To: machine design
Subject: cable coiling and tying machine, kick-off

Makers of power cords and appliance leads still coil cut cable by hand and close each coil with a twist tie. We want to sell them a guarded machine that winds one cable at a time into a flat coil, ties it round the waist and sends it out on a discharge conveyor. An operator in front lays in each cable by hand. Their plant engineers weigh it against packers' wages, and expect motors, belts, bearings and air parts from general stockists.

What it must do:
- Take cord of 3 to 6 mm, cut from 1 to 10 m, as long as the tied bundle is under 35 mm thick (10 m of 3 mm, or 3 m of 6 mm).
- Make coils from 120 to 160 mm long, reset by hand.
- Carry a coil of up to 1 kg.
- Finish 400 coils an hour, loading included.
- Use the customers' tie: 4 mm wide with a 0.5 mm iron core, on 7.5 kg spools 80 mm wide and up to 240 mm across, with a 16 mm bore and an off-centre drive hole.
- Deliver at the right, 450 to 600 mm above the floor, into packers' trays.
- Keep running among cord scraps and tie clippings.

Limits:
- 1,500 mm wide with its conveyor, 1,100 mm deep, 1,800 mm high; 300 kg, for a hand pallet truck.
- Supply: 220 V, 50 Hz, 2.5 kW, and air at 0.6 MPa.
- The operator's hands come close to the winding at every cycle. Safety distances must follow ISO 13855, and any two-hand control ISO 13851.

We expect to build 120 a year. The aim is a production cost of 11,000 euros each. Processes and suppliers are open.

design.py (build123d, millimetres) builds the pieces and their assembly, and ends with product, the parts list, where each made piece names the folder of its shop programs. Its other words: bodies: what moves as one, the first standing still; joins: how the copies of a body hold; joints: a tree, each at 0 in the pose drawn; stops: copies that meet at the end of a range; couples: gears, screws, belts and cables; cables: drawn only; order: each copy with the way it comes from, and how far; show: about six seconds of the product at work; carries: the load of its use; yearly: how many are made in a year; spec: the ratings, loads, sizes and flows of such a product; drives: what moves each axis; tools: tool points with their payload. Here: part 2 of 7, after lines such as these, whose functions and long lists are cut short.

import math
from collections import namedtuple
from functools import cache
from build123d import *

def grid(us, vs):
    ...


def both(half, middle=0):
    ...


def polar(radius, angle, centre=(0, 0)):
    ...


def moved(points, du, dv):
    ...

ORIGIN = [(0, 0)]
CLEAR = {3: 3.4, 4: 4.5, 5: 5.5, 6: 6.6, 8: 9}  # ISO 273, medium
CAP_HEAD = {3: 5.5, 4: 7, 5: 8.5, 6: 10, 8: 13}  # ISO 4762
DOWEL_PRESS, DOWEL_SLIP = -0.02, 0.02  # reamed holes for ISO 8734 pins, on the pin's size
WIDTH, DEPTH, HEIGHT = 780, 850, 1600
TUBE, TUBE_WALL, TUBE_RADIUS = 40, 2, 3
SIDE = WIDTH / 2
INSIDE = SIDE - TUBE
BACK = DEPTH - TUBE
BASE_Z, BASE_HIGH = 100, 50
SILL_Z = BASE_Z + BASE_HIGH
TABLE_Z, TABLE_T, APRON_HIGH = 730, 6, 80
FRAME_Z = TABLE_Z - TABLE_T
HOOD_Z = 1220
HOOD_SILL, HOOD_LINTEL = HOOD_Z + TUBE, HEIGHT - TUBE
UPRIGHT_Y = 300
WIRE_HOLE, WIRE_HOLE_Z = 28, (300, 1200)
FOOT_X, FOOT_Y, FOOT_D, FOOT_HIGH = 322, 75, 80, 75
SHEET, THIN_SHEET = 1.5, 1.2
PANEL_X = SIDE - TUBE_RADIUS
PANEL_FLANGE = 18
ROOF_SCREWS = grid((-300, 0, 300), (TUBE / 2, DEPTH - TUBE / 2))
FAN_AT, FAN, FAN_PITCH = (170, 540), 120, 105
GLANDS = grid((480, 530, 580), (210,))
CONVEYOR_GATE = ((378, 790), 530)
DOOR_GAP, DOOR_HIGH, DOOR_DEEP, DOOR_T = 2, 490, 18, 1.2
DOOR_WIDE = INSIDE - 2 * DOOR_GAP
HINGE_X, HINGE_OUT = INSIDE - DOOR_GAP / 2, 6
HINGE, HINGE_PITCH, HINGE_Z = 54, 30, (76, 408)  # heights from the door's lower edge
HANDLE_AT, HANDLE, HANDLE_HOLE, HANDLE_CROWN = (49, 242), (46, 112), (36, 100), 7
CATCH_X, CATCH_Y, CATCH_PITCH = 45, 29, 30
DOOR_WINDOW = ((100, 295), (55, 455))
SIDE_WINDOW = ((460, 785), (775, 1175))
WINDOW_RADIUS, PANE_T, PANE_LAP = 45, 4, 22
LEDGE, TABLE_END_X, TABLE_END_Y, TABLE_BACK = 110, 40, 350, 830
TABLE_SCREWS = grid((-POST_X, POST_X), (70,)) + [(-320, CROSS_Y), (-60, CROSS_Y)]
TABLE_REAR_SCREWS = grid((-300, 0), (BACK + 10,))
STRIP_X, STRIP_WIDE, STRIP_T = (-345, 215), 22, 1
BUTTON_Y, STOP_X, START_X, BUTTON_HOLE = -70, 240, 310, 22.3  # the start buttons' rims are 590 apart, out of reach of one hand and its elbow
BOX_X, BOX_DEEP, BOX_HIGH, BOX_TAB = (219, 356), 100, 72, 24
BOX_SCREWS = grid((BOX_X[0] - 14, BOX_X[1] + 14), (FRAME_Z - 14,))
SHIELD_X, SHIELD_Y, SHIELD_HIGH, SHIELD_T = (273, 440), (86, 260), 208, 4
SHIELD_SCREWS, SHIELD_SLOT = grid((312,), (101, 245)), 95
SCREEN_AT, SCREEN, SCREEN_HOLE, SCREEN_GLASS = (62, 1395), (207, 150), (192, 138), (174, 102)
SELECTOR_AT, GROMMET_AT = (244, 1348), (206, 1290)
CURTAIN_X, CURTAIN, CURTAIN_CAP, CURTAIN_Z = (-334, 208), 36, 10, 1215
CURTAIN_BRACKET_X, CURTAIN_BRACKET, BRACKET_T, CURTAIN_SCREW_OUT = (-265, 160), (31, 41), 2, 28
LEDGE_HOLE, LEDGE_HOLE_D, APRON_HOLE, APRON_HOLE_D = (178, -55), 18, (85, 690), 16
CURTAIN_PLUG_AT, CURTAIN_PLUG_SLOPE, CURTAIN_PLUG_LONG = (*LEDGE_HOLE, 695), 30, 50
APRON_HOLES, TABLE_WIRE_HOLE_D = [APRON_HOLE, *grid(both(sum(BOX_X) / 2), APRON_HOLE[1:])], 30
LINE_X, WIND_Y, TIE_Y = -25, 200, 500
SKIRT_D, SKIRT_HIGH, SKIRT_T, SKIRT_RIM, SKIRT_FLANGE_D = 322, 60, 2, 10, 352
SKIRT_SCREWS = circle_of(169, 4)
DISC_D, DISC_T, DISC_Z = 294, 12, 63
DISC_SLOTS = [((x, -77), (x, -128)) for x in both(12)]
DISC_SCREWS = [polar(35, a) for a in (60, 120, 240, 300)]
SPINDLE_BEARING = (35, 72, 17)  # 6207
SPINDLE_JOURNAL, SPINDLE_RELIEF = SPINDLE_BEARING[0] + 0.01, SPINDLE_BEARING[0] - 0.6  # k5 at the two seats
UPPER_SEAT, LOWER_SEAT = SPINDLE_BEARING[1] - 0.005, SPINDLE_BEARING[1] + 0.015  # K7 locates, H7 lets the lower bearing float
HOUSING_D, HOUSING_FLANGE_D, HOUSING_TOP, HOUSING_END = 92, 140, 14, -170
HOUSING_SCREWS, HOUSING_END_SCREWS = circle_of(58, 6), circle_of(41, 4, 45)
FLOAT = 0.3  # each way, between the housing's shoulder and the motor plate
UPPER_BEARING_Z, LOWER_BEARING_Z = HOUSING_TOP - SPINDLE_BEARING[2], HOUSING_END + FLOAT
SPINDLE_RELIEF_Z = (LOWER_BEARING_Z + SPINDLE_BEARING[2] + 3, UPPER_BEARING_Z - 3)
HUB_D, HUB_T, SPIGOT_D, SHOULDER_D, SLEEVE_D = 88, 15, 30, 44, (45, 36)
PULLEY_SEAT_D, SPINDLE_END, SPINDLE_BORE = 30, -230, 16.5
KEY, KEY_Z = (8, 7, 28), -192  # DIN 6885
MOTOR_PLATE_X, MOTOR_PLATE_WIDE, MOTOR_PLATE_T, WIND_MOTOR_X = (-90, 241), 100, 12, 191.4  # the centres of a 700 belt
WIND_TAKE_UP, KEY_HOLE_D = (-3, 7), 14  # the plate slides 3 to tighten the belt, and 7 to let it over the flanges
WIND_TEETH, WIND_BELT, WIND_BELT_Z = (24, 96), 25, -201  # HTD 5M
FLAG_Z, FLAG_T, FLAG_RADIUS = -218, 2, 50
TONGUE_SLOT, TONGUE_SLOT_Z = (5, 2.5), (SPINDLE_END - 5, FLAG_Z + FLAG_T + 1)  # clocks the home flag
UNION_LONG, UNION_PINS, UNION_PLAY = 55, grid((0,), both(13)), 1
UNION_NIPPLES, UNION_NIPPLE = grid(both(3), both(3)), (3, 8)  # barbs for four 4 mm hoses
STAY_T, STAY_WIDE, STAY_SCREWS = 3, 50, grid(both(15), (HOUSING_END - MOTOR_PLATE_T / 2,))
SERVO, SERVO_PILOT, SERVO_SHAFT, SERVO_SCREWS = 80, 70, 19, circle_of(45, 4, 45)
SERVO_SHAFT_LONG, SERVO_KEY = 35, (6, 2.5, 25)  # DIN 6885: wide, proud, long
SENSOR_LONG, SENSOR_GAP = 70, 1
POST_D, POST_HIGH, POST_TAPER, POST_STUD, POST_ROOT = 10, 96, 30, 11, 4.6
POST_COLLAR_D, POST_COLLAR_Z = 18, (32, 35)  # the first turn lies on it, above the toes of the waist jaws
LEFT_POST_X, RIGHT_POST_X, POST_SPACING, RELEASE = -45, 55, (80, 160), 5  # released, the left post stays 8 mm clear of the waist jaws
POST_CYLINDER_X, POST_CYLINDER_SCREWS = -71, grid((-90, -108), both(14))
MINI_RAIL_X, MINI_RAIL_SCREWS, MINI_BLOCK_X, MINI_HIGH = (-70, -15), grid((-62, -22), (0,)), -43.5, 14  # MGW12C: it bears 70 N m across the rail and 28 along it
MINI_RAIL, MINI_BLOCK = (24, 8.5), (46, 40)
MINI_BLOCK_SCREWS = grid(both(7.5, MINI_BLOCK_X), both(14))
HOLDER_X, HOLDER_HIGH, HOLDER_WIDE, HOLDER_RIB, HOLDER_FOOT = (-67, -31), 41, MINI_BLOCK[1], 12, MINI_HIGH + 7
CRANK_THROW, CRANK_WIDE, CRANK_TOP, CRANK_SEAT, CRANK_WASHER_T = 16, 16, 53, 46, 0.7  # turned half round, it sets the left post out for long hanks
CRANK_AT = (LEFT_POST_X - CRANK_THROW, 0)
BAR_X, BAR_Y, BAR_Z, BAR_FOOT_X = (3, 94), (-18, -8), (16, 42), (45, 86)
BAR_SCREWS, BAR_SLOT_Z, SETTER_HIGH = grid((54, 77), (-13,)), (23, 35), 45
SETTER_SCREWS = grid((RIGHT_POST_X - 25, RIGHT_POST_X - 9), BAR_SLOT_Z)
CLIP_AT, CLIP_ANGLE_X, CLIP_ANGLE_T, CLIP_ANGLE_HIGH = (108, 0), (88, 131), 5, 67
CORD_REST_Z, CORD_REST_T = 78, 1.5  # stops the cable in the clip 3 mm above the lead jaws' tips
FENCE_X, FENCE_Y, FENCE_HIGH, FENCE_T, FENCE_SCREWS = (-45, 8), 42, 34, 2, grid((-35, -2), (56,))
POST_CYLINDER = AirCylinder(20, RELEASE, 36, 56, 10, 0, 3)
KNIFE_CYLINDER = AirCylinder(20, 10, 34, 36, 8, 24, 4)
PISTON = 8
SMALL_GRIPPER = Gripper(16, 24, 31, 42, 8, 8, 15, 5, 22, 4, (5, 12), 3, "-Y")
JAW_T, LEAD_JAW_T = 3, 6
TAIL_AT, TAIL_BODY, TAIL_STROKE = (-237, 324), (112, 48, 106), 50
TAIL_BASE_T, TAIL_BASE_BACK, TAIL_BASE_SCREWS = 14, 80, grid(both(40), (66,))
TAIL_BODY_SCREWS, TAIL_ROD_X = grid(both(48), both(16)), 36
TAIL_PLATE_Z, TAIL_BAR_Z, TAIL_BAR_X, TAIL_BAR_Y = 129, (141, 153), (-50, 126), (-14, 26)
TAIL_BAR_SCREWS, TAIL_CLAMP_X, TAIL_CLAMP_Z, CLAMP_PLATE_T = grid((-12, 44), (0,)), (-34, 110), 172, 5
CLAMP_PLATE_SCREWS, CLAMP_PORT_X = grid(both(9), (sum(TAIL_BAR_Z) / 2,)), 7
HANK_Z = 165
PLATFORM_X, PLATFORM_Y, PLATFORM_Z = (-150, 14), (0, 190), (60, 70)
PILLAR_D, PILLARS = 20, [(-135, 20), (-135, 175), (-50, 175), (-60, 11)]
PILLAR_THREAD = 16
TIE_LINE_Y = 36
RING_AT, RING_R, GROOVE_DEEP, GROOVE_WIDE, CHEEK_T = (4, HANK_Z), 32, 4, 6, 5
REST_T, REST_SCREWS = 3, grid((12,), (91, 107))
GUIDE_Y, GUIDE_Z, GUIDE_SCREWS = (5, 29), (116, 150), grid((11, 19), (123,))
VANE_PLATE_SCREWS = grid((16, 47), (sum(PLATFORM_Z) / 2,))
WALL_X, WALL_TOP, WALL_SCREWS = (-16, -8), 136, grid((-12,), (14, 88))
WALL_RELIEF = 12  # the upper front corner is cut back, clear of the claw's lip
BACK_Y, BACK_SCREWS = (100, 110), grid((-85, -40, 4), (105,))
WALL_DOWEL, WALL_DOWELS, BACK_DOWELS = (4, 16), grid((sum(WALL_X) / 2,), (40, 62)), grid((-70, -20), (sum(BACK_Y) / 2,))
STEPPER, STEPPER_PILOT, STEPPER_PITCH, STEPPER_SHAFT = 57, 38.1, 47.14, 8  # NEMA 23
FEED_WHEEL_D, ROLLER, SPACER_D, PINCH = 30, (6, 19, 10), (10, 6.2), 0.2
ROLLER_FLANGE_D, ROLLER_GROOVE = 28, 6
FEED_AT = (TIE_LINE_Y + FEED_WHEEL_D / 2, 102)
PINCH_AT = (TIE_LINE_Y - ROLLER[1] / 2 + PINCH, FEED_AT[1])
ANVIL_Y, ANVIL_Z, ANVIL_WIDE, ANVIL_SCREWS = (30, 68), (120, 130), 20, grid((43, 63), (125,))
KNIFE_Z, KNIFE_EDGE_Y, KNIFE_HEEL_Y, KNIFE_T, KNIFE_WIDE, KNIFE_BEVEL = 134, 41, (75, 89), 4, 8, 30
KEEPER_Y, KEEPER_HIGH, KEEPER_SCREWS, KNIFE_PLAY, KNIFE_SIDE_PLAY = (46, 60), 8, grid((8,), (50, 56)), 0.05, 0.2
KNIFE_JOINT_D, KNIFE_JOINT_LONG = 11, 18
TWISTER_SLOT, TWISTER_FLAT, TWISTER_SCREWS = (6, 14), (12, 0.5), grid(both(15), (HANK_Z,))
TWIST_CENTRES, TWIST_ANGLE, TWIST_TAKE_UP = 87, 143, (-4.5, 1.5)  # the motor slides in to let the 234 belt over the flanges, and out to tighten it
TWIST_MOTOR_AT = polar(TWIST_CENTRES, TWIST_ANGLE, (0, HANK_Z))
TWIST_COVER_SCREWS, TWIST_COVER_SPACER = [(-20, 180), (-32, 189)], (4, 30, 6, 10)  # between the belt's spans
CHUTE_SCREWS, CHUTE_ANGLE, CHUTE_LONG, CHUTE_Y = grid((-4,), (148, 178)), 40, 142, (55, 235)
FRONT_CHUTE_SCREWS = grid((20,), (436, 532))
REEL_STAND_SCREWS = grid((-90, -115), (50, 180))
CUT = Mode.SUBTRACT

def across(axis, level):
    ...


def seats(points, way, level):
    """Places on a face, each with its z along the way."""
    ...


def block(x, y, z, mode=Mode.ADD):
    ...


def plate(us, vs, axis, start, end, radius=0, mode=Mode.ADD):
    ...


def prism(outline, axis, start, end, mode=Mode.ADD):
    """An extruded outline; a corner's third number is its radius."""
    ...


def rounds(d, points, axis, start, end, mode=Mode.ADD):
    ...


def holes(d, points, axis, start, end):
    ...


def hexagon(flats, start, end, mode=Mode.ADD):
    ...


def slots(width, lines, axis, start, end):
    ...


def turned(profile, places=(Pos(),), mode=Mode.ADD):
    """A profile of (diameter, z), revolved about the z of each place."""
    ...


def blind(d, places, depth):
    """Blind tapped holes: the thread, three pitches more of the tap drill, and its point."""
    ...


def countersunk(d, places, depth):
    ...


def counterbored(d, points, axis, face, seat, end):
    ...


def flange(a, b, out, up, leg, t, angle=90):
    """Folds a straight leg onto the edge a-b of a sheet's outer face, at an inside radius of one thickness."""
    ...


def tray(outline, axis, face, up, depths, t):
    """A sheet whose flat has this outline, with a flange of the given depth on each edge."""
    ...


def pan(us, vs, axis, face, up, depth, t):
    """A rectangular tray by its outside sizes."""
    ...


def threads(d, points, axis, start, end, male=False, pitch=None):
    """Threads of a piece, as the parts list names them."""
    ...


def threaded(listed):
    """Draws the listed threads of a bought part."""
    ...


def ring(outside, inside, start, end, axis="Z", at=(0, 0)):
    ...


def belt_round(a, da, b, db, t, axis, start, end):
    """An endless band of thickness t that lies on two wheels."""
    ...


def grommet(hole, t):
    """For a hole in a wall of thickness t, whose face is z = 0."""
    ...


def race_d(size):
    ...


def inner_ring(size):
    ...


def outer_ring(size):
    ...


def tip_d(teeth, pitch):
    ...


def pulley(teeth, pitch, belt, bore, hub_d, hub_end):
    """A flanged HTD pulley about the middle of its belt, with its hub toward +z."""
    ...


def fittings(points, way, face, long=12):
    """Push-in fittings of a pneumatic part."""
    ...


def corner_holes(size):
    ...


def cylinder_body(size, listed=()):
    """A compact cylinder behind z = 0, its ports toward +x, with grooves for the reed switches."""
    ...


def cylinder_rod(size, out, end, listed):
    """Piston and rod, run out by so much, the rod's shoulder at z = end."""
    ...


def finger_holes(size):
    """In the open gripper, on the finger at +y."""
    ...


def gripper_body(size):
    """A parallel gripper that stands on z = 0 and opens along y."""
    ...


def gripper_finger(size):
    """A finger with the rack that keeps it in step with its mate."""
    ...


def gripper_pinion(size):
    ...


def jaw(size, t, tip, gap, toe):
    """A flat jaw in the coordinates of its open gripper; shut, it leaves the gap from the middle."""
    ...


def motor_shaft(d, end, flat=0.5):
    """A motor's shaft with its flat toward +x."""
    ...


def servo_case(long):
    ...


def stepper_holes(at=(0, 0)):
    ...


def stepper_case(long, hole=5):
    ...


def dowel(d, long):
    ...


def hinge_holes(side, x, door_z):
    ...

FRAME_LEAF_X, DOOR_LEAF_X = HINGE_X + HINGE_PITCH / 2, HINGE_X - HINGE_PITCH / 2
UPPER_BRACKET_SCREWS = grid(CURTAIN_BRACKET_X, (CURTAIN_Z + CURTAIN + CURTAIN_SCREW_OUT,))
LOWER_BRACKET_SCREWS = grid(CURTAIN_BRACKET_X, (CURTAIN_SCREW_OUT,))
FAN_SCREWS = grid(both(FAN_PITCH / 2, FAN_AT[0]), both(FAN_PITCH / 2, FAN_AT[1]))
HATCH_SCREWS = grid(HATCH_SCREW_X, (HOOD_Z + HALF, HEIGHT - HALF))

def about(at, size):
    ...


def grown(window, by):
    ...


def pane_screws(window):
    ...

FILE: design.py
@cache
def make_hood_front():
    with BuildPart() as piece:
        pan(both(INSIDE), (HOOD_SILL, HOOD_LINTEL), "Y", 0, "+Y", PANEL_FLANGE, SHEET)
        plate(*about(SCREEN_AT, SCREEN_HOLE), "Y", 0, SHEET, 2, CUT)
        holes(BUTTON_HOLE, [SELECTOR_AT], "Y", 0, SHEET)
        holes(13, [GROMMET_AT], "Y", 0, SHEET)
        holes(CLEAR[5], UPPER_BRACKET_SCREWS, "Y", 0, SHEET)
    return piece.part


@cache
def make_hood_side():
    with BuildPart() as piece:
        pan(both(DEPTH / 2 - TUBE), (HOOD_SILL, HOOD_LINTEL), "Y", 0, "+Y", PANEL_FLANGE, THIN_SHEET)
    return piece.part


@cache
def make_roof():
    with BuildPart() as piece:
        plate(both(PANEL_X), (TUBE_RADIUS, DEPTH - TUBE_RADIUS), "Z", 0, THIN_SHEET, 3)
        holes(CLEAR[4], ROOF_SCREWS, "Z", 0, THIN_SHEET)
    return piece.part


@cache
def make_hood_hatch():
    with BuildPart() as piece:
        plate(both(PANEL_X), (HOOD_Z + TUBE_RADIUS, HEIGHT - TUBE_RADIUS), "Y", 0, THIN_SHEET, 3)
        holes(CLEAR[4], HATCH_SCREWS, "Y", 0, THIN_SHEET)
        slots(5, [((x - 40, z), (x + 40, z)) for x, z in grid(both(150), range(1380, 1460, 14))], "Y", 0, THIN_SHEET)
    return piece.part


@cache
def make_left_panel():
    with BuildPart() as piece:
        plate((TUBE, BACK), (SILL_Z, FRAME_Z - TUBE), "X", 0, SHEET)
        slots(5, [((FAN_AT[0] - 40, FAN_AT[1] + z), (FAN_AT[0] + 40, FAN_AT[1] + z)) for z in range(-40, 41, 10)], "X", 0, SHEET)
        holes(CLEAR[4], FAN_SCREWS, "X", 0, SHEET)
    return piece.part


@cache
def make_right_panel():
    with BuildPart() as piece:
        plate((TUBE, BACK), (SILL_Z, FRAME_Z - TUBE), "X", -SHEET, 0)
        plate(CONVEYOR_GATE[0], (CONVEYOR_GATE[1], FRAME_Z), "X", -SHEET, 0, 8, CUT)
        slots(5, [((FAN_AT[0] - 60, z), (FAN_AT[0] + 60, z)) for z in range(230, 320, 12)], "X", -SHEET, 0)
        holes(16.5, GLANDS, "X", -SHEET, 0)
    return piece.part


@cache
def make_side_guard():
    with BuildPart() as piece:
        plate((UPRIGHT_Y + TUBE, BACK), (FRAME_Z, HOOD_Z), "X", *both(SHEET / 2))
        plate(*SIDE_WINDOW, "X", *both(SHEET / 2), WINDOW_RADIUS, CUT)
        holes(CLEAR[4], pane_screws(SIDE_WINDOW), "X", *both(SHEET / 2))
    return piece.part


def pane(window, axis):
    with BuildPart() as piece:
        plate(*grown(window, PANE_LAP), axis, *both(PANE_T / 2), 6)
        holes(CLEAR[5], pane_screws(window), axis, *both(PANE_T / 2))
    return piece.part


@cache
def make_side_window():
    return pane(SIDE_WINDOW, "X")


@cache
def make_door_window():
    return pane(DOOR_WINDOW, "Y")


def door(side, window):
    """The door on that side of x = 0, its face on y = 0, its lower edge on z = 0."""
    with BuildPart() as piece:
        pan((side * DOOR_GAP, side * (DOOR_GAP + DOOR_WIDE)), (0, DOOR_HIGH), "Y", 0, "+Y", DOOR_DEEP, DOOR_T)
        holes(CLEAR[5], hinge_holes(side, DOOR_LEAF_X, 0), "Y", 0, DOOR_T)
        plate(*about((side * HANDLE_AT[0], HANDLE_AT[1]), HANDLE_HOLE), "Y", 0, DOOR_T, 2, CUT)
        if window:
            plate([side * x for x in DOOR_WINDOW[0]], DOOR_WINDOW[1], "Y", 0, DOOR_T, WINDOW_RADIUS, CUT)
            holes(CLEAR[4], [(side * x, z) for x, z in pane_screws(DOOR_WINDOW)], "Y", 0, DOOR_T)
    return piece.part


@cache
def make_left_door():
    return door(-1, window=False)


@cache
def make_right_door():
    return door(1, window=False)


@cache
def make_left_guard_door():
    return door(-1, window=True)


@cache
def make_right_guard_door():
    return door(1, window=True)


def hinge_leaf(side, knuckles):
    """Half of a cabinet hinge about z, lying on y = HINGE_OUT."""
    with BuildPart() as piece:
        plate((side * 6.3, side * HINGE / 2), both(HINGE / 2), "Y", 0, HINGE_OUT, 2)
        for span in knuckles:
            rounds(2 * HINGE_OUT - 0.4, ORIGIN, "Z", *span)
            block((0, side * 8), (0, HINGE_OUT - 0.2), span)
        countersunk(5, seats(grid((side * HINGE_PITCH / 2,), both(HINGE_PITCH / 2)), "-Y", 0), HINGE_OUT)
        if side > 0:
            rounds(5, ORIGIN, "Z", *both(HINGE / 2))
        else:
            holes(5.1, ORIGIN, "Z", *both(HINGE / 2))
    return piece.part


@cache
def make_frame_leaf():
    return hinge_leaf(1, [(-HINGE / 2, -13.1), (13.1, HINGE / 2)])


@cache
def make_door_leaf():
    return hinge_leaf(-1, [both(13)])


@cache
def make_handle():
    """A recessed pull with its spring clips, the back of its bezel on y = 0."""
    with BuildPart() as piece:
        with BuildSketch():
            with BuildLine():
                face = SagittaArc((HANDLE[0] / 2, -1.5), (-HANDLE[0] / 2, -1.5), HANDLE_CROWN)
                Polyline(face @ 1, (-HANDLE[0] / 2, 0), (HANDLE[0] / 2, 0), face @ 0)
            make_face()
        extrude(amount=HANDLE[1] / 2, both=True)
        plate(*grown(about((0, 0), HANDLE_HOLE), -0.1), "Y", 0, 16, 2)
        block((-16, 6), (-10, 14), both(48), CUT)
        block((6, 16), (-2.5, 14), both(48), CUT)
        for side in (-1, 1):
            prism([(side * 17, DOOR_T), (side * 18.6, DOOR_T), (side * 17, 8)], "Z", -20, 20)
    return piece.part


@cache
def make_guard_switch():
    """Its magnet reaches over the door's flange."""
    with BuildPart() as piece:
        plate(both(21), both(8, CATCH_Y), "Z", 0, 6, 2)
        block(both(10), (DOOR_T, CATCH_Y + 8), (6, 18))
        holes(CLEAR[4], grid(both(CATCH_PITCH / 2), (CATCH_Y,)), "Z", 0, 6)
    return piece.part


FOOT_THREAD = threads(12, ORIGIN, "Z", FOOT_HIGH + 6, BASE_Z + 35, male=True)


@cache
def make_foot_pad():
    with BuildPart() as piece:
        rounds(FOOT_D, ORIGIN, "Z", 0, FOOT_HIGH)
        fillet(piece.edges().group_by(Axis.Z)[0], 24)
        fillet(piece.edges().group_by(Axis.Z)[-1], 6)
        holes(12, ORIGIN, "Z", FOOT_HIGH, 30)
    return piece.part


@cache
def make_foot_stem():
    with BuildPart() as piece:
        rounds(12, ORIGIN, "Z", 30, FOOT_HIGH)
        hexagon(22, FOOT_HIGH, FOOT_HIGH + 6)
        threaded(FOOT_THREAD)
    return piece.part


@cache
def make_fan():
    with BuildPart() as piece:
        plate(both(FAN / 2), both(FAN / 2), "Z", 0, 25, 6)
        holes(FAN - 6, ORIGIN, "Z", 0, 25)
        rounds(42, ORIGIN, "Z", 1, 24)
        with PolarLocations(38, 7):
            with Locations((0, 0, 12.5)):
                Box(40, 24, 1.5, rotation=(40, 0, 0))
        threaded(FAN_THREADS)
    return piece.part


FAN_THREADS = threads(4, grid(both(FAN_PITCH / 2), both(FAN_PITCH / 2)), "Z", 0, 12)


@cache
def make_gland():
    with BuildPart() as piece:
        turned([(9, -8), (16, -8), (16, 0), (15.2, 0), (15.2, 5.5), (21.2, 5.5), (21.2, 19), (15.2, 25), (9, 25)])
        hexagon(19, 0, 3.5)
        holes(9, ORIGIN, "Z", 0, 3.5)
    return piece.part


def panel_nut(d, flats, high):
    with BuildPart() as piece:
        hexagon(flats, 0, high)
        holes(d, ORIGIN, "Z", 0, high)
    return piece.part


@cache
def make_gland_nut():
    return panel_nut(16, 22, 5)


# ======== Table and controls

STOPS, STARTS = grid(both(STOP_X), (BUTTON_Y,)), grid(both(START_X), (BUTTON_Y,))
TABLE_WIRE_HOLES = [(LINE_X - 175, TIE_Y + 100), (TAIL_AT[0] + 85, TAIL_AT[1] + 90)]


@cache
def make_table():
    """Its face is z = 0."""
    span = (0, -TABLE_T)
    with BuildPart() as piece:
        prism([(-SIDE, -LEDGE, 3), (SIDE, -LEDGE, 3), (SIDE, UPRIGHT_Y - 4), (INSIDE - 4, UPRIGHT_Y - 4, 3), (INSIDE - 4, TABLE_END_Y, 3), (TABLE_END_X, TABLE_END_Y, 10),
               (TABLE_END_X, TABLE_BACK, 3), (4 - INSIDE, TABLE_BACK, 3), (4 - INSIDE, UPRIGHT_Y - 4, 3), (-SIDE, UPRIGHT_Y - 4)], "Z", *span)
        holes(HOUSING_D + 0.6, [(LINE_X, WIND_Y)], "Z", *span)
        holes(BUTTON_HOLE, STOPS + STARTS, "Z", *span)
        holes(LEDGE_HOLE_D, [LEDGE_HOLE, (LINE_X, TIE_Y + TIE_LINE_Y)], "Z", *span)
        holes(TABLE_WIRE_HOLE_D, TABLE_WIRE_HOLES, "Z", *span)
        holes(4, moved(SKIRT_SCREWS, LINE_X, WIND_Y) + FRONT_CHUTE_SCREWS, "Z", *span)
        holes(5, SHIELD_SCREWS + LOWER_BRACKET_SCREWS, "Z", *span)
        holes(6, moved(HOUSING_SCREWS, LINE_X, WIND_Y) + moved(TAIL_BASE_SCREWS, *TAIL_AT), "Z", *span)
        holes(CLEAR[6], moved(REEL_STAND_SCREWS + PILLARS, LINE_X, TIE_Y), "Z", *span)
        countersunk(5, seats(TABLE_SCREWS + TABLE_REAR_SCREWS, "+Z", 0), TABLE_T)
    return piece.part


@cache
def make_ledge_strip():
    with BuildPart() as piece:
        prism([(STRIP_X[0], -LEDGE), (SIDE, -LEDGE, 3), (SIDE, -25, 3), (STRIP_X[1], -25, 3), (STRIP_X[1], STRIP_WIDE - LEDGE, 3), (STRIP_X[0], STRIP_WIDE - LEDGE)], "Z", 0, STRIP_T)
        holes(BUTTON_HOLE, [STOPS[1], STARTS[1]], "Z", 0, STRIP_T)
    return piece.part


@cache
def make_button_box():
    """About its middle, hanging under z = 0, with its tabs on y = 0."""
    half, bend, top = (BOX_X[1] - BOX_X[0]) / 2, 2 * SHEET, -0.5
    with BuildPart() as piece:
        tray([(bend - half, top), (bend - half, bend - BOX_HIGH), (half - bend, bend - BOX_HIGH), (half - bend, top)], "Y", -BOX_DEEP, "+Y", [BOX_DEEP - bend, BOX_DEEP - 1, BOX_DEEP - bend, 0], SHEET)
        for side in (-1, 1):
            x = side * (half - SHEET)
            flange((x, -bend, top), (x, -bend, -28), "+Y", (side, 0, 0), BOX_TAB - SHEET, SHEET)
        holes(CLEAR[4], moved(BOX_SCREWS, -sum(BOX_X) / 2, -FRAME_Z), "Y", -SHEET, 0)
    return piece.part


@cache
def make_side_shield():
    edge = SHIELD_X[1] - 2 * SHIELD_T
    with BuildPart() as piece:
        prism([(SHIELD_X[0], SHIELD_Y[0], 2), (edge, SHIELD_Y[0]), (edge, SHIELD_Y[1]), (SHIELD_X[0], SHIELD_Y[1], 2)], "Z", 0, SHIELD_T)
        flange((edge, SHIELD_Y[0], 0), (edge, SHIELD_Y[1], 0), "+X", "+Z", SHIELD_HIGH - 2 * SHIELD_T, SHIELD_T)
        fillet(piece.edges().filter_by(Axis.X).group_by(Axis.Z)[-1], 3)
        slots(CLEAR[5], [((x - 2, y), (x + SHIELD_SLOT, y)) for x, y in SHIELD_SCREWS], "Z", 0, SHIELD_T)
    return piece.part


BUTTON_THREAD = threads(22, ORIGIN, "Z", 0, -16, male=True, pitch=1)  # IEC 60947-5-1, 22.3 hole


def button_body(collar):
    """Its collar stands on z = 0, its contact block hangs below the thread."""
    with BuildPart() as piece:
        turned([(0, 0), *collar, (0, collar[-1][1])])
        threaded(BUTTON_THREAD)
        block(both(7.5), both(7.5), (-16, -44))
    return piece.part


@cache
def make_stop_button():
    return button_body([(30, 0), (33, 4), (33, 16)])


@cache
def make_stop_mushroom():
    with BuildPart() as piece:
        turned([(0, 16), (34, 16), (34, 21), (40, 23), (40, 30), (34, 33), (0, 34)])
    return piece.part


@cache
def make_start_button():
    return button_body([(30, 0), (30, 8), (27, 11)])


@cache
def make_start_cap():
    with BuildPart() as piece:
        turned([(0, 11), (24, 11), (24, 12.5), (22, 13.5), (0, 14)])
    return piece.part


make_selector = make_start_button


@cache
def make_selector_knob():
    with BuildPart() as piece:
        turned([(0, 11), (25, 11), (24, 15), (0, 15)])
        plate(both(3), both(12), "Z", 15, 27, 2)
    return piece.part


@cache
def make_selector_legend():
    with BuildPart() as piece:
        plate(both(15), (-30, 15), "Z", 0, 0.8, 2)
        holes(BUTTON_HOLE, ORIGIN, "Z", 0, 0.8)
    return piece.part


@cache
def make_button_nut():
    return panel_nut(22, 27, 6)


@cache
def make_screen():
    """Its bezel lies on y = 0; the clamps bear behind the panel."""
    with BuildPart() as piece:
        plate(*about((0, 0), SCREEN), "Y", 0, -7, 6)
        chamfer(piece.faces().sort_by(Axis.Y)[0].edges(), 2)
        plate(*grown(about((0, 0), SCREEN_HOLE), -0.3), "Y", 0, 34, 3)
        plate(*about((0, 0), SCREEN_GLASS), "Y", -7, -4, 0, CUT)
        for side in (-1, 1):
            for x in both(60):
                prism([(SHEET, side * 68), (SHEET, side * 69.6), (9, side * 68)], "X", x - 8, x + 8)
    return piece.part


@cache
def make_screen_glass():
    with BuildPart() as piece:
        plate(*grown(about((0, 0), SCREEN_GLASS), -1.2), "Y", -5.5, -4)
    return piece.part


@cache
def make_grommet():
    with BuildPart() as piece:
        turned([(6, -4), (15, -4), (15, -SHEET), (13, -SHEET), (13, 0), (18, 0), (16, 3), (6, 3)])
    return piece.part


@cache
def make_apron_grommet():
    return grommet(APRON_HOLE_D, TUBE_WALL)


@cache
def make_post_grommet():
    return grommet(WIRE_HOLE, TUBE_WALL)


@cache
def make_table_grommet():
    return grommet(TABLE_WIRE_HOLE_D, TABLE_T)


@cache
def make_ledge_grommet():
    return grommet(LEDGE_HOLE_D, TABLE_T)


CURTAIN_BODY_X = (CURTAIN_X[0] + CURTAIN_CAP, CURTAIN_X[1] - CURTAIN_CAP)
EMITTER_THREADS = threads(4, grid(CURTAIN_BRACKET_X, (-CURTAIN / 2,)), "Z", CURTAIN, CURTAIN - 8)
RECEIVER_THREADS = threads(4, grid(CURTAIN_BRACKET_X, (CURTAIN / 2,)), "Y", 0, -8)


def curtain_bar(lens, listed):
    with BuildPart() as piece:
        plate((-CURTAIN, 0), (0, CURTAIN), "X", *CURTAIN_BODY_X, 3)
        block(CURTAIN_BODY_X, both(7, -CURTAIN / 2), lens, CUT)
        threaded(listed)
    return piece.part


@cache
def make_curtain_emitter():
    return curtain_bar((0, 2), EMITTER_THREADS)


@cache
def make_curtain_receiver():
    return curtain_bar((CURTAIN - 2, CURTAIN), RECEIVER_THREADS)


@cache
def make_curtain_window():
    with BuildPart() as piece:
        block((CURTAIN_BODY_X[0] + 1, CURTAIN_BODY_X[1] - 1), both(7, -CURTAIN / 2), (0, 2))
    return piece.part


@cache
def make_curtain_cap():
    with BuildPart() as piece:
        plate((-CURTAIN, 0), (0, CURTAIN), "X", 0, CURTAIN_CAP, 3)
    return piece.part


@cache
def make_curtain_plug():
    """Along z: cord grip, shell, coupling nut, shell, cord grip."""
    half = [(5, 0), (9, 0), (9, 6), (12, 7), (12, 20), (15, 21)]
    with BuildPart() as piece:
        turned(half + [(d, CURTAIN_PLUG_LONG - z) for d, z in half[::-1]])
    return piece.part


@cache
def make_curtain_bracket():
    """The long leg lies on y = 0, the short one on z = 0."""
    half, t = CURTAIN_BRACKET[0] / 2, BRACKET_T
    with BuildPart() as piece:
        block(both(half), (-t, 0), (2 * t, CURTAIN_BRACKET[1]))
        flange((-half, 0, 2 * t), (half, 0, 2 * t), "-Z", "-Y", 24, t)
        slots(CLEAR[5], [((0, 13), (0, CURTAIN_SCREW_OUT + 4))], "Y", -t, 0)
        holes(CLEAR[4], [(0, -CURTAIN / 2)], "Z", 0, t)
    return piece.part


# ======== Winding unit


@cache
def make_skirt_flange():
    with BuildPart() as piece:
        rounds(SKIRT_FLANGE_D, ORIGIN, "Z", 0, SKIRT_T)
        holes(SKIRT_D - 2 * SKIRT_RIM, ORIGIN, "Z", 0, SKIRT_T)
        holes(CLEAR[4], SKIRT_SCREWS, "Z", 0, SKIRT_T)
    return piece.part


@cache
def make_skirt():
    return ring(SKIRT_D, SKIRT_D - 2 * SKIRT_T, SKIRT_T, SKIRT_HIGH - SKIRT_T)


@cache
def make_skirt_rim():
    return ring(SKIRT_D, SKIRT_D - 2 * SKIRT_RIM, SKIRT_HIGH - SKIRT_T, SKIRT_HIGH)


@cache
def make_spindle_housing():
    way, shoulder = 62, LOWER_BEARING_Z + SPINDLE_BEARING[2] + FLOAT
    with BuildPart() as piece:
        turned([(UPPER_SEAT + 1, HOUSING_TOP), (HOUSING_FLANGE_D - 2, HOUSING_TOP), (HOUSING_FLANGE_D, HOUSING_TOP - 1), (HOUSING_FLANGE_D, 0), (HOUSING_D, 0), (HOUSING_D, HOUSING_END + 1),
                (HOUSING_D - 2, HOUSING_END), (LOWER_SEAT + 1, HOUSING_END), (LOWER_SEAT, HOUSING_END + 0.5), (LOWER_SEAT, shoulder), (way, shoulder), (way, UPPER_BEARING_Z),
                (UPPER_SEAT, UPPER_BEARING_Z), (UPPER_SEAT, HOUSING_TOP - 0.5)])
        holes(CLEAR[6], HOUSING_SCREWS, "Z", 0, HOUSING_TOP)
        blind(5, seats(HOUSING_END_SCREWS, "-Z", HOUSING_END), 10)
    return piece.part


HUB_Z = DISC_Z - DISC_T
UNION_THREAD = (18, 1.5, 12)


@cache
def make_spindle():
    journal, step, seat, (low, high) = SPINDLE_JOURNAL, LOWER_BEARING_Z + 1, PULLEY_SEAT_D, SPINDLE_RELIEF_Z
    with BuildPart() as piece:
        turned([(SPINDLE_BORE, HUB_Z + 6), (SPIGOT_D - 1.04, HUB_Z + 6), (SPIGOT_D - 0.04, HUB_Z + 5.5), (SPIGOT_D - 0.04, HUB_Z), (HUB_D - 1, HUB_Z), (HUB_D, HUB_Z - 0.5), (HUB_D, HUB_Z - HUB_T),
                (SHOULDER_D, HUB_Z - HUB_T), (SHOULDER_D, HOUSING_TOP), (journal, HOUSING_TOP), (journal, high), (SPINDLE_RELIEF, high), (SPINDLE_RELIEF, low), (journal, low),
                (journal, step + 1), (journal - 1, step), (seat, step), (seat, SPINDLE_END + 1), (seat - 2, SPINDLE_END),
                (UNION_THREAD[0], SPINDLE_END), (UNION_THREAD[0], SPINDLE_END + 15), (SPINDLE_BORE, SPINDLE_END + 15)])
        holes(6, DISC_SCREWS, "Z", HUB_Z, HUB_Z - HUB_T)
        slots(KEY[0], [grid((0,), both((KEY[2] - KEY[0]) / 2, KEY_Z))], "X", seat / 2 - 4, seat)
        slots(TONGUE_SLOT[0], [grid((0,), TONGUE_SLOT_Z)], "X", seat / 2 - TONGUE_SLOT[1], seat)
    return piece.part


@cache
def make_spindle_sleeve():
    return ring(*SLEEVE_D, LOWER_BEARING_Z + SPINDLE_BEARING[2], UPPER_BEARING_Z)


@cache
def make_spindle_inner_ring():
    return inner_ring(SPINDLE_BEARING)


@cache
def make_spindle_outer_ring():
    return outer_ring(SPINDLE_BEARING)


@cache
def make_spindle_key():
    with BuildPart() as piece:
        with BuildSketch(across("X", PULLEY_SEAT_D / 2 - 4)):
            with Locations((0, KEY_Z)):
                SlotOverall(KEY[2], KEY[0], rotation=90)
        extrude(amount=KEY[1])
    return piece.part


@cache
def make_spindle_pulley():
    """A hex key reaches the motor plate's screws through its web."""
    with BuildPart() as piece:
        add(pulley(WIND_TEETH[1], 5, WIND_BELT, PULLEY_SEAT_D + 0.02, SHOULDER_D, LOWER_BEARING_Z - WIND_BELT_Z))
        rounds(SHOULDER_D, ORIGIN, "Z", -WIND_BELT / 2, FLAG_Z + FLAG_T - WIND_BELT_Z)
        holes(PULLEY_SEAT_D + 0.02, ORIGIN, "Z", -WIND_BELT, 0)
        block((0, PULLEY_SEAT_D / 2 + 3.3), both(KEY[0] / 2 + 0.01), both(40), CUT)
        holes(SPINDLE_BEARING[0] + 1, ORIGIN, "Z", LOWER_BEARING_Z - WIND_BELT_Z, LOWER_BEARING_Z - WIND_BELT_Z - 0.5)
        holes(KEY_HOLE_D, HOUSING_END_SCREWS, "Z", *both(WIND_BELT))
    return piece.part


def set_screw_thread(d, z, bore, hub):
    return threads(d, [(0, z)], "X", hub / 2, bore / 2 - 1)


def locked_pulley(teeth, pitch, belt, bore, hub_d, hub_end, listed):
    with BuildPart() as piece:
        add(pulley(teeth, pitch, belt, bore + 0.02, hub_d, hub_end))
        threaded(listed)
    return piece.part


WIND_PULLEY_THREAD = set_screw_thread(5, 20, SERVO_SHAFT, 32)


@cache
def make_motor_pulley():
    with BuildPart() as piece:
        add(locked_pulley(WIND_TEETH[0], 5, WIND_BELT, SERVO_SHAFT, 32, 26, WIND_PULLEY_THREAD))
        block((0, -SERVO_SHAFT / 2 - SERVO_KEY[1] - 0.3), both(SERVO_KEY[0] / 2 + 0.01), both(30), CUT)
    return piece.part


@cache
def make_winding_belt():
    return belt_round((0, 0), tip_d(WIND_TEETH[1], 5), (WIND_MOTOR_X, 0), tip_d(WIND_TEETH[0], 5), 2, "Z", *both(WIND_BELT / 2, WIND_BELT_Z))


@cache
def make_winding_servo():
    return servo_case(135)


@cache
def make_winding_rotor():
    """With its key, toward -x."""
    wide, proud, long = SERVO_KEY
    with BuildPart() as piece:
        add(make_transfer_rotor())
        with BuildSketch(across("X", 0)):
            with Locations((0, SERVO_SHAFT_LONG - 3 - long / 2)):
                SlotOverall(long, wide, rotation=90)
        extrude(amount=-SERVO_SHAFT / 2 - proud)
    return piece.part


@cache
def make_motor_plate():
    """Its slots let the belt be tensioned."""
    span = (HOUSING_END, HOUSING_END - MOTOR_PLATE_T)
    with BuildPart() as piece:
        plate(MOTOR_PLATE_X, both(MOTOR_PLATE_WIDE / 2), "Z", *span, 6)
        slots(52, [grid(WIND_TAKE_UP, (0,))], "Z", *span)
        slots(CLEAR[5], [moved(grid(WIND_TAKE_UP, (0,)), *at) for at in HOUSING_END_SCREWS], "Z", *span)
        holes(SERVO_PILOT + 0.1, [(WIND_MOTOR_X, 0)], "Z", *span)
        holes(6, moved(SERVO_SCREWS, WIND_MOTOR_X, 0), "Z", *span)
        blind(5, seats(STAY_SCREWS, "-X", MOTOR_PLATE_X[0]), 10)
    return piece.part


@cache
def make_home_flag():
    with BuildPart() as piece:
        rounds(SHOULDER_D + 4, ORIGIN, "Z", FLAG_Z, FLAG_Z + FLAG_T)
        plate((-FLAG_RADIUS - 6, 0), both(6), "Z", FLAG_Z, FLAG_Z + FLAG_T, 2)
        holes(PULLEY_SEAT_D + 0.4, ORIGIN, "Z", FLAG_Z, FLAG_Z + FLAG_T)
        plate((PULLEY_SEAT_D / 2 - TONGUE_SLOT[1] + 0.5, PULLEY_SEAT_D / 2 + 1), both(TONGUE_SLOT[0] / 2 - 0.12), "Z", FLAG_Z, FLAG_Z + FLAG_T)
    return piece.part


@cache
def make_lock_nut():
    with BuildPart() as piece:
        turned([(30, 0), (38, 0), (45, 2), (45, 7), (30, 7)])
        with PolarLocations(22.5, 4):
            Box(4, 5, 20, mode=CUT)
    return piece.part


UNION_ROTOR_THREAD = threads(UNION_THREAD[0], ORIGIN, "Z", 0, UNION_THREAD[2], male=True, pitch=UNION_THREAD[1])
UNION_PORTS = grid((0,), (-16, -27, -38, -49))
UNION_BODY_THREADS = threads(5, UNION_PINS, "Z", -UNION_LONG, 10 - UNION_LONG)


@cache
def make_union_rotor():
    """Each barb has a drilling of its own, down to the ring groove at its port."""
    top, (barb, long) = UNION_THREAD[2], UNION_NIPPLE
    with BuildPart() as piece:
        threaded(UNION_ROTOR_THREAD)
        hexagon(22, 0, -8)
        rounds(16, ORIGIN, "Z", -8, 2 - UNION_LONG)
        rounds(barb, UNION_NIPPLES, "Z", top, top + long)
        for (x, y), (_, z) in zip(UNION_NIPPLES, UNION_PORTS):
            holes(2, [(x, y)], "Z", top + long, z - 2)
            holes(1.8, [(y, z)], "X", x, 3 * x)
            turned([(14, z - 1.5), (17, z - 1.5), (17, z + 1.5), (14, z + 1.5)], mode=CUT)
    return piece.part


@cache
def make_union_body():
    with BuildPart() as piece:
        rounds(40, ORIGIN, "Z", -9, -UNION_LONG)
        holes(16.1, ORIGIN, "Z", -9, 1.9 - UNION_LONG)
        fittings(UNION_PORTS, "+X", 19)
        threaded(UNION_BODY_THREADS)
    return piece.part


STAY_Z = SPINDLE_END - UNION_LONG - UNION_PLAY - STAY_T


@cache
def make_union_stay():
    """The union floats on the spindle: two screw heads lie loose in these slots, and only keep it from turning."""
    x, half = MOTOR_PLATE_X[0] - STAY_T, STAY_WIDE / 2
    with BuildPart() as piece:
        block((x, x + STAY_T), both(half), (STAY_Z + 2 * STAY_T, HOUSING_END + 2))
        flange((x, -half, STAY_Z + 2 * STAY_T), (x, half, STAY_Z + 2 * STAY_T), "-Z", "+X", 20 - x - 2 * STAY_T, STAY_T)
        holes(CLEAR[5], STAY_SCREWS, "X", x, x + STAY_T)
        slots(CAP_HEAD[5] + UNION_PLAY, [moved(grid(WIND_TAKE_UP, (0,)), *at) for at in UNION_PINS], "Z", STAY_Z, STAY_Z + STAY_T)
        holes(8, [(-FLAG_RADIUS, 0)], "Z", STAY_Z, STAY_Z + STAY_T)
    return piece.part


SENSOR_THREAD = threads(8, ORIGIN, "Z", 2, SENSOR_LONG + 4, male=True, pitch=1)


@cache
def make_home_sensor():
    """Its sensing face is on z = 0."""
    with BuildPart() as piece:
        rounds(6.6, ORIGIN, "Z", 0, 2)
        threaded(SENSOR_THREAD)
    return piece.part


make_limit_sensor = make_dancer_sensor = make_home_sensor

# ======== The disc and what it carries

CLIP_SCREWS = grid(CLIP_AT[:1], both(SMALL_GRIPPER.mount / 2, CLIP_AT[1]))
POST_ROD_Z = POST_CYLINDER.side / 2


@cache
def make_disc():
    span = (0, -DISC_T)
    with BuildPart() as piece:
        rounds(DISC_D, ORIGIN, "Z", *span)
        holes(SPIGOT_D, ORIGIN, "Z", *span)
        slots(6.6, DISC_SLOTS, "Z", *span)
        countersunk(6, seats(DISC_SCREWS, "+Z", 0), DISC_T)
        holes(3, POST_CYLINDER_SCREWS + MINI_RAIL_SCREWS, "Z", *span)
        holes(4, FENCE_SCREWS, "Z", *span)
        holes(CLEAR[4], CLIP_SCREWS, "Z", *span)
        holes(CLEAR[5], BAR_SCREWS, "Z", *span)
    return piece.part


@cache
def make_post():
    low, high = POST_COLLAR_Z
    with BuildPart() as piece:
        turned([(0, -POST_STUD), (POST_ROOT, -POST_STUD), (6, 0.7 - POST_STUD), (6, -2), (POST_ROOT, -2), (POST_ROOT, 0), (POST_D, 0),
                (POST_D, low), (POST_COLLAR_D - 1, low), (POST_COLLAR_D, low + 0.5), (POST_COLLAR_D, high - 0.5), (POST_COLLAR_D - 1, high), (POST_D, high),
                (POST_D, POST_HIGH - POST_TAPER), (POST_D - 2, POST_HIGH - 1), (POST_D - 4, POST_HIGH), (0, POST_HIGH)])
        holes(3.2, [(0, POST_HIGH - 8)], "X", -POST_D, POST_D)  # for a tommy bar
    return piece.part


POST_ROD_END = HOLDER_X[0] - POST_CYLINDER_X
POST_ROD_THREAD = threads(4, ORIGIN, "Z", POST_ROD_END, POST_ROD_END - 12)


@cache
def make_post_cylinder():
    """It lies on its face at +y."""
    with BuildPart() as piece:
        add(cylinder_body(POST_CYLINDER))
        holes(CLEAR[3], [(y, x - POST_CYLINDER_X) for x, y in POST_CYLINDER_SCREWS], "Y", *both(POST_ROD_Z))
    return piece.part


@cache
def make_post_piston():
    return cylinder_rod(POST_CYLINDER, 0, POST_ROD_END, POST_ROD_THREAD)


def rail_section(wide, high, play=0):
    """A profile rail's outline, with a raceway in each flank."""
    half = [(wide / 2 + play, 0), (wide / 2 + play, 0.45 * high - play), (wide / 2 - 1.5 + play, 0.6 * high), (wide / 2 + play, 0.75 * high - play), (wide / 2 + play, high + play)]
    return half + [(-u, v) for u, v in half[::-1]]


@cache
def make_post_rail():
    with BuildPart() as piece:
        prism(rail_section(*MINI_RAIL), "X", *MINI_RAIL_X)
        counterbored(3, MINI_RAIL_SCREWS, "Z", MINI_RAIL[1], 4, 0)
    return piece.part


MINI_BLOCK_THREADS = threads(3, MINI_BLOCK_SCREWS, "Z", MINI_HIGH, MINI_HIGH - 3.5)


@cache
def make_post_rail_block():
    with BuildPart() as piece:
        block(*about((MINI_BLOCK_X, 0), MINI_BLOCK), (3.4, MINI_HIGH))
        prism(rail_section(*MINI_RAIL, 0.05), "X", *both(MINI_BLOCK[0], MINI_BLOCK_X), CUT)
        threaded(MINI_BLOCK_THREADS)
    return piece.part


@cache
def make_post_holder():
    foot, side, rib = HOLDER_FOOT, HOLDER_WIDE / 2, HOLDER_RIB / 2
    with BuildPart() as piece:
        prism([(-side, MINI_HIGH), (side, MINI_HIGH), (side, foot), (rib, foot, 1), (rib, HOLDER_HIGH), (-rib, HOLDER_HIGH), (-rib, foot, 1), (-side, foot)], "X", *HOLDER_X)
        holes(CLEAR[3], MINI_BLOCK_SCREWS, "Z", MINI_HIGH, foot)
        holes(CLEAR[4], [(0, POST_ROD_Z)], "X", *HOLDER_X)
        blind(6, seats([CRANK_AT], "+Z", HOLDER_HIGH), 12)
    return piece.part


@cache
def make_post_crank():
    with BuildPart() as piece:
        with BuildSketch(across("Z", HOLDER_HIGH)):
            with Locations((LEFT_POST_X - CRANK_THROW / 2, 0)):
                SlotCenterToCenter(CRANK_THROW, CRANK_WIDE)
        extrude(amount=CRANK_TOP - HOLDER_HIGH)
        counterbored(6, [CRANK_AT], "Z", CRANK_TOP, CRANK_SEAT, HOLDER_HIGH)
        holes(6, [(LEFT_POST_X, 0)], "Z", HOLDER_HIGH, CRANK_TOP)
    return piece.part


@cache
def make_crank_washer():
    return ring(10, 6.4, 0, CRANK_WASHER_T)


# The right post is set from the least spacing, with the crank turned in, to the greatest, with it turned out
SETTING = (POST_SPACING[0] + LEFT_POST_X - RIGHT_POST_X, POST_SPACING[1] + LEFT_POST_X - 2 * CRANK_THROW - RIGHT_POST_X)


@cache
def make_post_bar():
    left, right, play = SETTER_SCREWS[0][0], SETTER_SCREWS[-1][0], (CLEAR[5] - 5) / 2
    with BuildPart() as piece:
        prism([(BAR_FOOT_X[0], 0), (BAR_FOOT_X[1], 0), (BAR_FOOT_X[1], BAR_Z[0], 3.5), (BAR_X[1], BAR_Z[0]), (BAR_X[1], BAR_Z[1]), (BAR_X[0], BAR_Z[1]), (BAR_X[0], BAR_Z[0]), (BAR_FOOT_X[0], BAR_Z[0], 3.5)], "Y", *BAR_Y)
        slots(CLEAR[5], [((left + SETTING[0] + play, z), (right + SETTING[1] - play, z)) for z in BAR_SLOT_Z], "Y", *BAR_Y)
        blind(5, seats(BAR_SCREWS, "-Z", 0), 10)
    return piece.part


@cache
def make_post_setter():
    with BuildPart() as piece:
        plate((SETTER_SCREWS[0][0] - 8, RIGHT_POST_X + 8), (BAR_Z[0], SETTER_HIGH), "Y", *both(-BAR_Y[1]), 2)
        holes(5, SETTER_SCREWS, "Y", *both(-BAR_Y[1]))
        blind(6, seats([(RIGHT_POST_X, 0)], "+Z", SETTER_HIGH), POST_STUD + 2)
    return piece.part


@cache
def make_clip_angle():
    (x0, x1), t = CLIP_ANGLE_X, CLIP_ANGLE_T
    with BuildPart() as piece:
        block((x0, x1 - 2 * t), both(18, CLIP_AT[1]), (0, t))
        flange((x1 - 2 * t, CLIP_AT[1] - 18, 0), (x1 - 2 * t, CLIP_AT[1] + 18, 0), "+X", "+Z", CLIP_ANGLE_HIGH - 2 * t, t)
        holes(CLEAR[4], CLIP_SCREWS, "Z", 0, t)
    return piece.part


@cache
def make_hank_fence():
    t = FENCE_T
    with BuildPart() as piece:
        block(FENCE_X, (FENCE_Y, FENCE_Y + t), (2 * t, FENCE_HIGH))
        flange((FENCE_X[0], FENCE_Y, 2 * t), (FENCE_X[1], FENCE_Y, 2 * t), "-Z", "+Y", 18, t)
        slots(5, [((-8, 14), (-8, 26))], "Y", FENCE_Y, FENCE_Y + t)
        holes(CLEAR[4], FENCE_SCREWS, "Z", 0, t)
    return piece.part


def make_clamp():
    return gripper_body(SMALL_GRIPPER)


def make_clamp_finger():
    return gripper_finger(SMALL_GRIPPER)


def make_clamp_pinion():
    return gripper_pinion(SMALL_GRIPPER)


@cache
def make_clamp_jaw():
    return jaw(SMALL_GRIPPER, JAW_T, 80, 1, 0)


@cache
def make_cord_rest():
    """It lies on one jaw of the clip, and its arm reaches past the other."""
    size, top, half = SMALL_GRIPPER, CORD_REST_Z - CLIP_ANGLE_T, CORD_REST_T / 2
    face, back, root, tip = size.stroke + 0.3, size.stroke + size.finger, size.long + size.guide + 1, -size.stroke - 3
    with BuildPart() as piece:
        prism([(face, root, 1), (back, root, 1), (back, top, 1), (tip, top, 1), (tip, top - 5, 1), (face, top - 5, 1)], "X", -half, half)
        holes(CLEAR[size.jaw_screw], finger_holes(size), "X", -half, half)
    return piece.part


# ======== Tail fixture

TAIL_TOP = TAIL_BASE_T + TAIL_BODY[2]
TAIL_BODY_THREADS = threads(6, TAIL_BODY_SCREWS, "Z", TAIL_BASE_T, TAIL_BASE_T + 14)
TAIL_PLATE_THREADS = threads(6, TAIL_BAR_SCREWS, "Z", TAIL_BAR_Z[0], TAIL_PLATE_Z)
CLAMP_SCREWS = grid((0,), both(SMALL_GRIPPER.mount / 2, TAIL_CLAMP_Z))


@cache
def make_tail_base():
    with BuildPart() as piece:
        plate(both(TAIL_BODY[0] / 2 + 1), (-TAIL_BODY[1] / 2, TAIL_BASE_BACK), "Z", 0, TAIL_BASE_T, 2)
        counterbored(6, TAIL_BODY_SCREWS, "Z", 0, 7, TAIL_BASE_T)
        holes(CLEAR[6], TAIL_BASE_SCREWS, "Z", 0, TAIL_BASE_T)
    return piece.part


@cache
def make_tail_cylinder():
    front, chamber = -TAIL_BODY[1] / 2, TAIL_TOP - 15
    with BuildPart() as piece:
        plate(*about((0, 0), TAIL_BODY), "Z", TAIL_BASE_T, TAIL_TOP, 2)
        for x in (-35, -9, 13, 35):
            block(both(1.5, x), (front, front + 3), (TAIL_BASE_T + 33, TAIL_TOP), CUT)
        holes(6.6, grid(both(21), (74, 99)), "Y", front, front + 8)
        holes(4, grid(both(21), (86,)), "Y", front, front + 6)
        holes(16.1, grid(both(TAIL_ROD_X), (0,)), "Z", TAIL_TOP, TAIL_BASE_T + 2)
        holes(12.1, ORIGIN, "Z", TAIL_TOP, chamber)
        holes(32, ORIGIN, "Z", chamber, chamber - TAIL_STROKE - PISTON)
        fittings([(0, 35), (0, 100)], "+Y", -front)
        threaded(TAIL_BODY_THREADS)
    return piece.part


@cache
def make_tail_piston():
    piston = TAIL_TOP - 15 - TAIL_STROKE
    with BuildPart() as piece:
        plate(both(55), both(22), "Z", TAIL_PLATE_Z, TAIL_BAR_Z[0], 2)
        rounds(16, grid(both(TAIL_ROD_X), (0,)), "Z", TAIL_PLATE_Z, TAIL_BASE_T + 5)
        rounds(12, ORIGIN, "Z", TAIL_PLATE_Z, piston)
        rounds(31.9, ORIGIN, "Z", piston, piston - PISTON)
        threaded(TAIL_PLATE_THREADS)
    return piece.part


@cache
def make_tail_bar():
    with BuildPart() as piece:
        plate(TAIL_BAR_X, TAIL_BAR_Y, "Z", *TAIL_BAR_Z, 1)
        counterbored(6, TAIL_BAR_SCREWS, "Z", TAIL_BAR_Z[1], TAIL_BAR_Z[1] - 6.5, TAIL_BAR_Z[0])
        blind(4, seats([p for x in TAIL_CLAMP_X for p in moved(CLAMP_PLATE_SCREWS, x, 0)], "-Y", TAIL_BAR_Y[0]), 9)
    return piece.part


CLAMP_PLATE_Y = TAIL_BAR_Y[0] - CLAMP_PLATE_T


@cache
def make_clamp_plate():
    span = (CLAMP_PLATE_Y, TAIL_BAR_Y[0])
    with BuildPart() as piece:
        plate(both(16), (TAIL_BAR_Z[0], TAIL_CLAMP_Z + 18), "Y", *span, 3)
        holes(CLEAR[4], CLAMP_PLATE_SCREWS + CLAMP_SCREWS, "Y", *span)
        holes(9, [(CLAMP_PORT_X, TAIL_CLAMP_Z)], "Y", *span)
    return piece.part


CONTROLLER_THREAD = threads(5, ORIGIN, "Z", 0, -4, male=True)


@cache
def make_flow_control():
    """An elbow whose throttle hangs toward -y."""
    with BuildPart() as piece:
        threaded(CONTROLLER_THREAD)
        rounds(8, ORIGIN, "Z", 0, 20)
        turned([(0, -7), (11, -7), (11, 16), (8, 16), (8, 19), (13, 19), (13, 29), (9, 29), (9, 33), (12, 33), (12, 40), (0, 40)], seats([(0, 17)], "-Y", 0))
    return piece.part


# ======== Tyer

WALL_Y = (RING_AT[0], BACK_Y[0])
HALF_GROOVE = GROOVE_WIDE / 2


@cache
def make_pillar():
    with BuildPart() as piece:
        rounds(PILLAR_D, ORIGIN, "Z", 0, PLATFORM_Z[0])
        blind(6, seats(ORIGIN, "-Z", 0) + seats(ORIGIN, "+Z", PLATFORM_Z[0]), PILLAR_THREAD)
    return piece.part


@cache
def make_wall_dowel():
    return dowel(*WALL_DOWEL)


def dowel_holes(points):
    """In a wall's foot: a slip fit on the pins that are pressed into the platform."""
    d, deep = WALL_DOWEL[0] + DOWEL_SLIP, WALL_DOWEL[1] - PLATFORM_Z[1] + PLATFORM_Z[0] + 2
    turned([(0, 0), (d, 0), (d, -deep), (0, -deep - 0.3 * d)], seats(points, "-Z", PLATFORM_Z[1]), CUT)


@cache
def make_platform():
    with BuildPart() as piece:
        plate(PLATFORM_X, PLATFORM_Y, "Z", *PLATFORM_Z, 3)
        holes(CLEAR[6], PILLARS, "Z", *PLATFORM_Z)
        holes(CLEAR[4], WALL_SCREWS, "Z", *PLATFORM_Z)
        holes(CLEAR[5], BACK_SCREWS, "Z", *PLATFORM_Z)
        holes(WALL_DOWEL[0] + DOWEL_PRESS, WALL_DOWELS + BACK_DOWELS, "Z", *PLATFORM_Z)
        holes(4, CHUTE_SCREWS, "Z", *PLATFORM_Z)
        holes(8, [(0, TIE_LINE_Y)], "Z", *PLATFORM_Z)
        blind(5, seats(VANE_PLATE_SCREWS, "+X", PLATFORM_X[1]), 10)
    return piece.part


@cache
def make_feed_wall():
    with BuildPart() as piece:
        (front, back), foot = WALL_Y, PLATFORM_Z[1]
        prism([(front, foot), (back, foot), (back, WALL_TOP), (front + WALL_RELIEF, WALL_TOP), (front, WALL_TOP - WALL_RELIEF)], "X", *WALL_X)
        holes(STEPPER_PILOT + 0.1, [FEED_AT], "X", *WALL_X)
        holes(4, stepper_holes(FEED_AT) + GUIDE_SCREWS + REST_SCREWS, "X", *WALL_X)
        holes(3, ANVIL_SCREWS, "X", *WALL_X)
        holes(6, [PINCH_AT], "X", *WALL_X)
        blind(4, seats(WALL_SCREWS, "-Z", PLATFORM_Z[1]), 8)
        dowel_holes(WALL_DOWELS)
    return piece.part


KNIFE_CYLINDER_SCREWS = moved(corner_holes(KNIFE_CYLINDER), 0, KNIFE_Z)


@cache
def make_twister_wall():
    with BuildPart() as piece:
        prism([(-102, PLATFORM_Z[1]), (PLATFORM_X[1], PLATFORM_Z[1]), (PLATFORM_X[1], 105, 7), (24, 115, 5), (24, 190, 8), (-34, 250, 8), (-102, 250, 5)], "Y", *BACK_Y)
        for width, centres in ((STEPPER_PILOT + 0.3, [TWIST_MOTOR_AT]), (CLEAR[4], stepper_holes(TWIST_MOTOR_AT))):
            slots(width, [[polar(far, TWIST_ANGLE, at) for far in TWIST_TAKE_UP] for at in centres], "Y", *BACK_Y)
        holes(4, TWIST_COVER_SCREWS, "Y", *BACK_Y)
        holes(18, [(0, HANK_Z)], "Y", *BACK_Y)
        holes(CLEAR[4], TWISTER_SCREWS, "Y", *BACK_Y)
        holes(KNIFE_JOINT_D + 2, [(0, KNIFE_Z)], "Y", *BACK_Y)
        holes(KNIFE_CYLINDER.screw, KNIFE_CYLINDER_SCREWS, "Y", *BACK_Y)
        blind(5, seats(BACK_SCREWS, "-Z", PLATFORM_Z[1]), 12)
        dowel_holes(BACK_DOWELS)
    return piece.part


@cache
def make_feed_motor():
    return stepper_case(76)


@cache
def make_twist_motor():
    return stepper_case(56, hole=4)


@cache
def make_feed_rotor():
    return motor_shaft(STEPPER_SHAFT, 25)


make_twist_rotor = make_feed_rotor
FEED_WHEEL_THREAD = set_screw_thread(4, -8.5, STEPPER_SHAFT, 20)


@cache
def make_feed_wheel():
    with BuildPart() as piece:
        rounds(20, ORIGIN, "Z", -13, 4)
        holes(STEPPER_SHAFT + 0.02, ORIGIN, "Z", -13, 4)
        threaded(FEED_WHEEL_THREAD)
    return piece.part


@cache
def make_feed_tyre():
    return ring(FEED_WHEEL_D, 20, -4, 4)


@cache
def make_roller_inner_ring():
    return inner_ring(ROLLER)


@cache
def make_roller_outer_ring():
    return outer_ring(ROLLER)


make_guide_roller_hub = make_roller_inner_ring


@cache
def make_guide_roller():
    """Its flanges keep the tie on as it comes from either side of the spool."""
    bore, (_, root, wide), flank = race_d(ROLLER) + 0.6, ROLLER, (ROLLER[2] - ROLLER_GROOVE) / 2
    with BuildPart() as piece:
        turned([(bore, 0), (ROLLER_FLANGE_D, 0), (ROLLER_FLANGE_D, 0.8), (root, flank), (root, wide - flank), (ROLLER_FLANGE_D, wide - 0.8), (ROLLER_FLANGE_D, wide), (bore, wide)])
    return piece.part


def roller_spacer(long):
    return ring(*SPACER_D, 0, long)


@cache
def make_pinch_spacer():
    return roller_spacer(-WALL_X[1] - ROLLER[2] / 2)


ANVIL_X = (WALL_X[1], WALL_X[1] + ANVIL_WIDE)


@cache
def make_anvil():
    with BuildPart() as piece:
        block(ANVIL_X, ANVIL_Y, ANVIL_Z)
        holes(5, [(0, TIE_LINE_Y)], "Z", *ANVIL_Z)
        holes(CLEAR[3], ANVIL_SCREWS, "X", *ANVIL_X)
        holes(3, KEEPER_SCREWS, "Z", *ANVIL_Z)
    return piece.part


KNIFE_FACE, KNIFE_BEVEL_Y = ANVIL_Z[1] + KNIFE_PLAY, KNIFE_EDGE_Y + KNIFE_T / math.tan(math.radians(KNIFE_BEVEL))
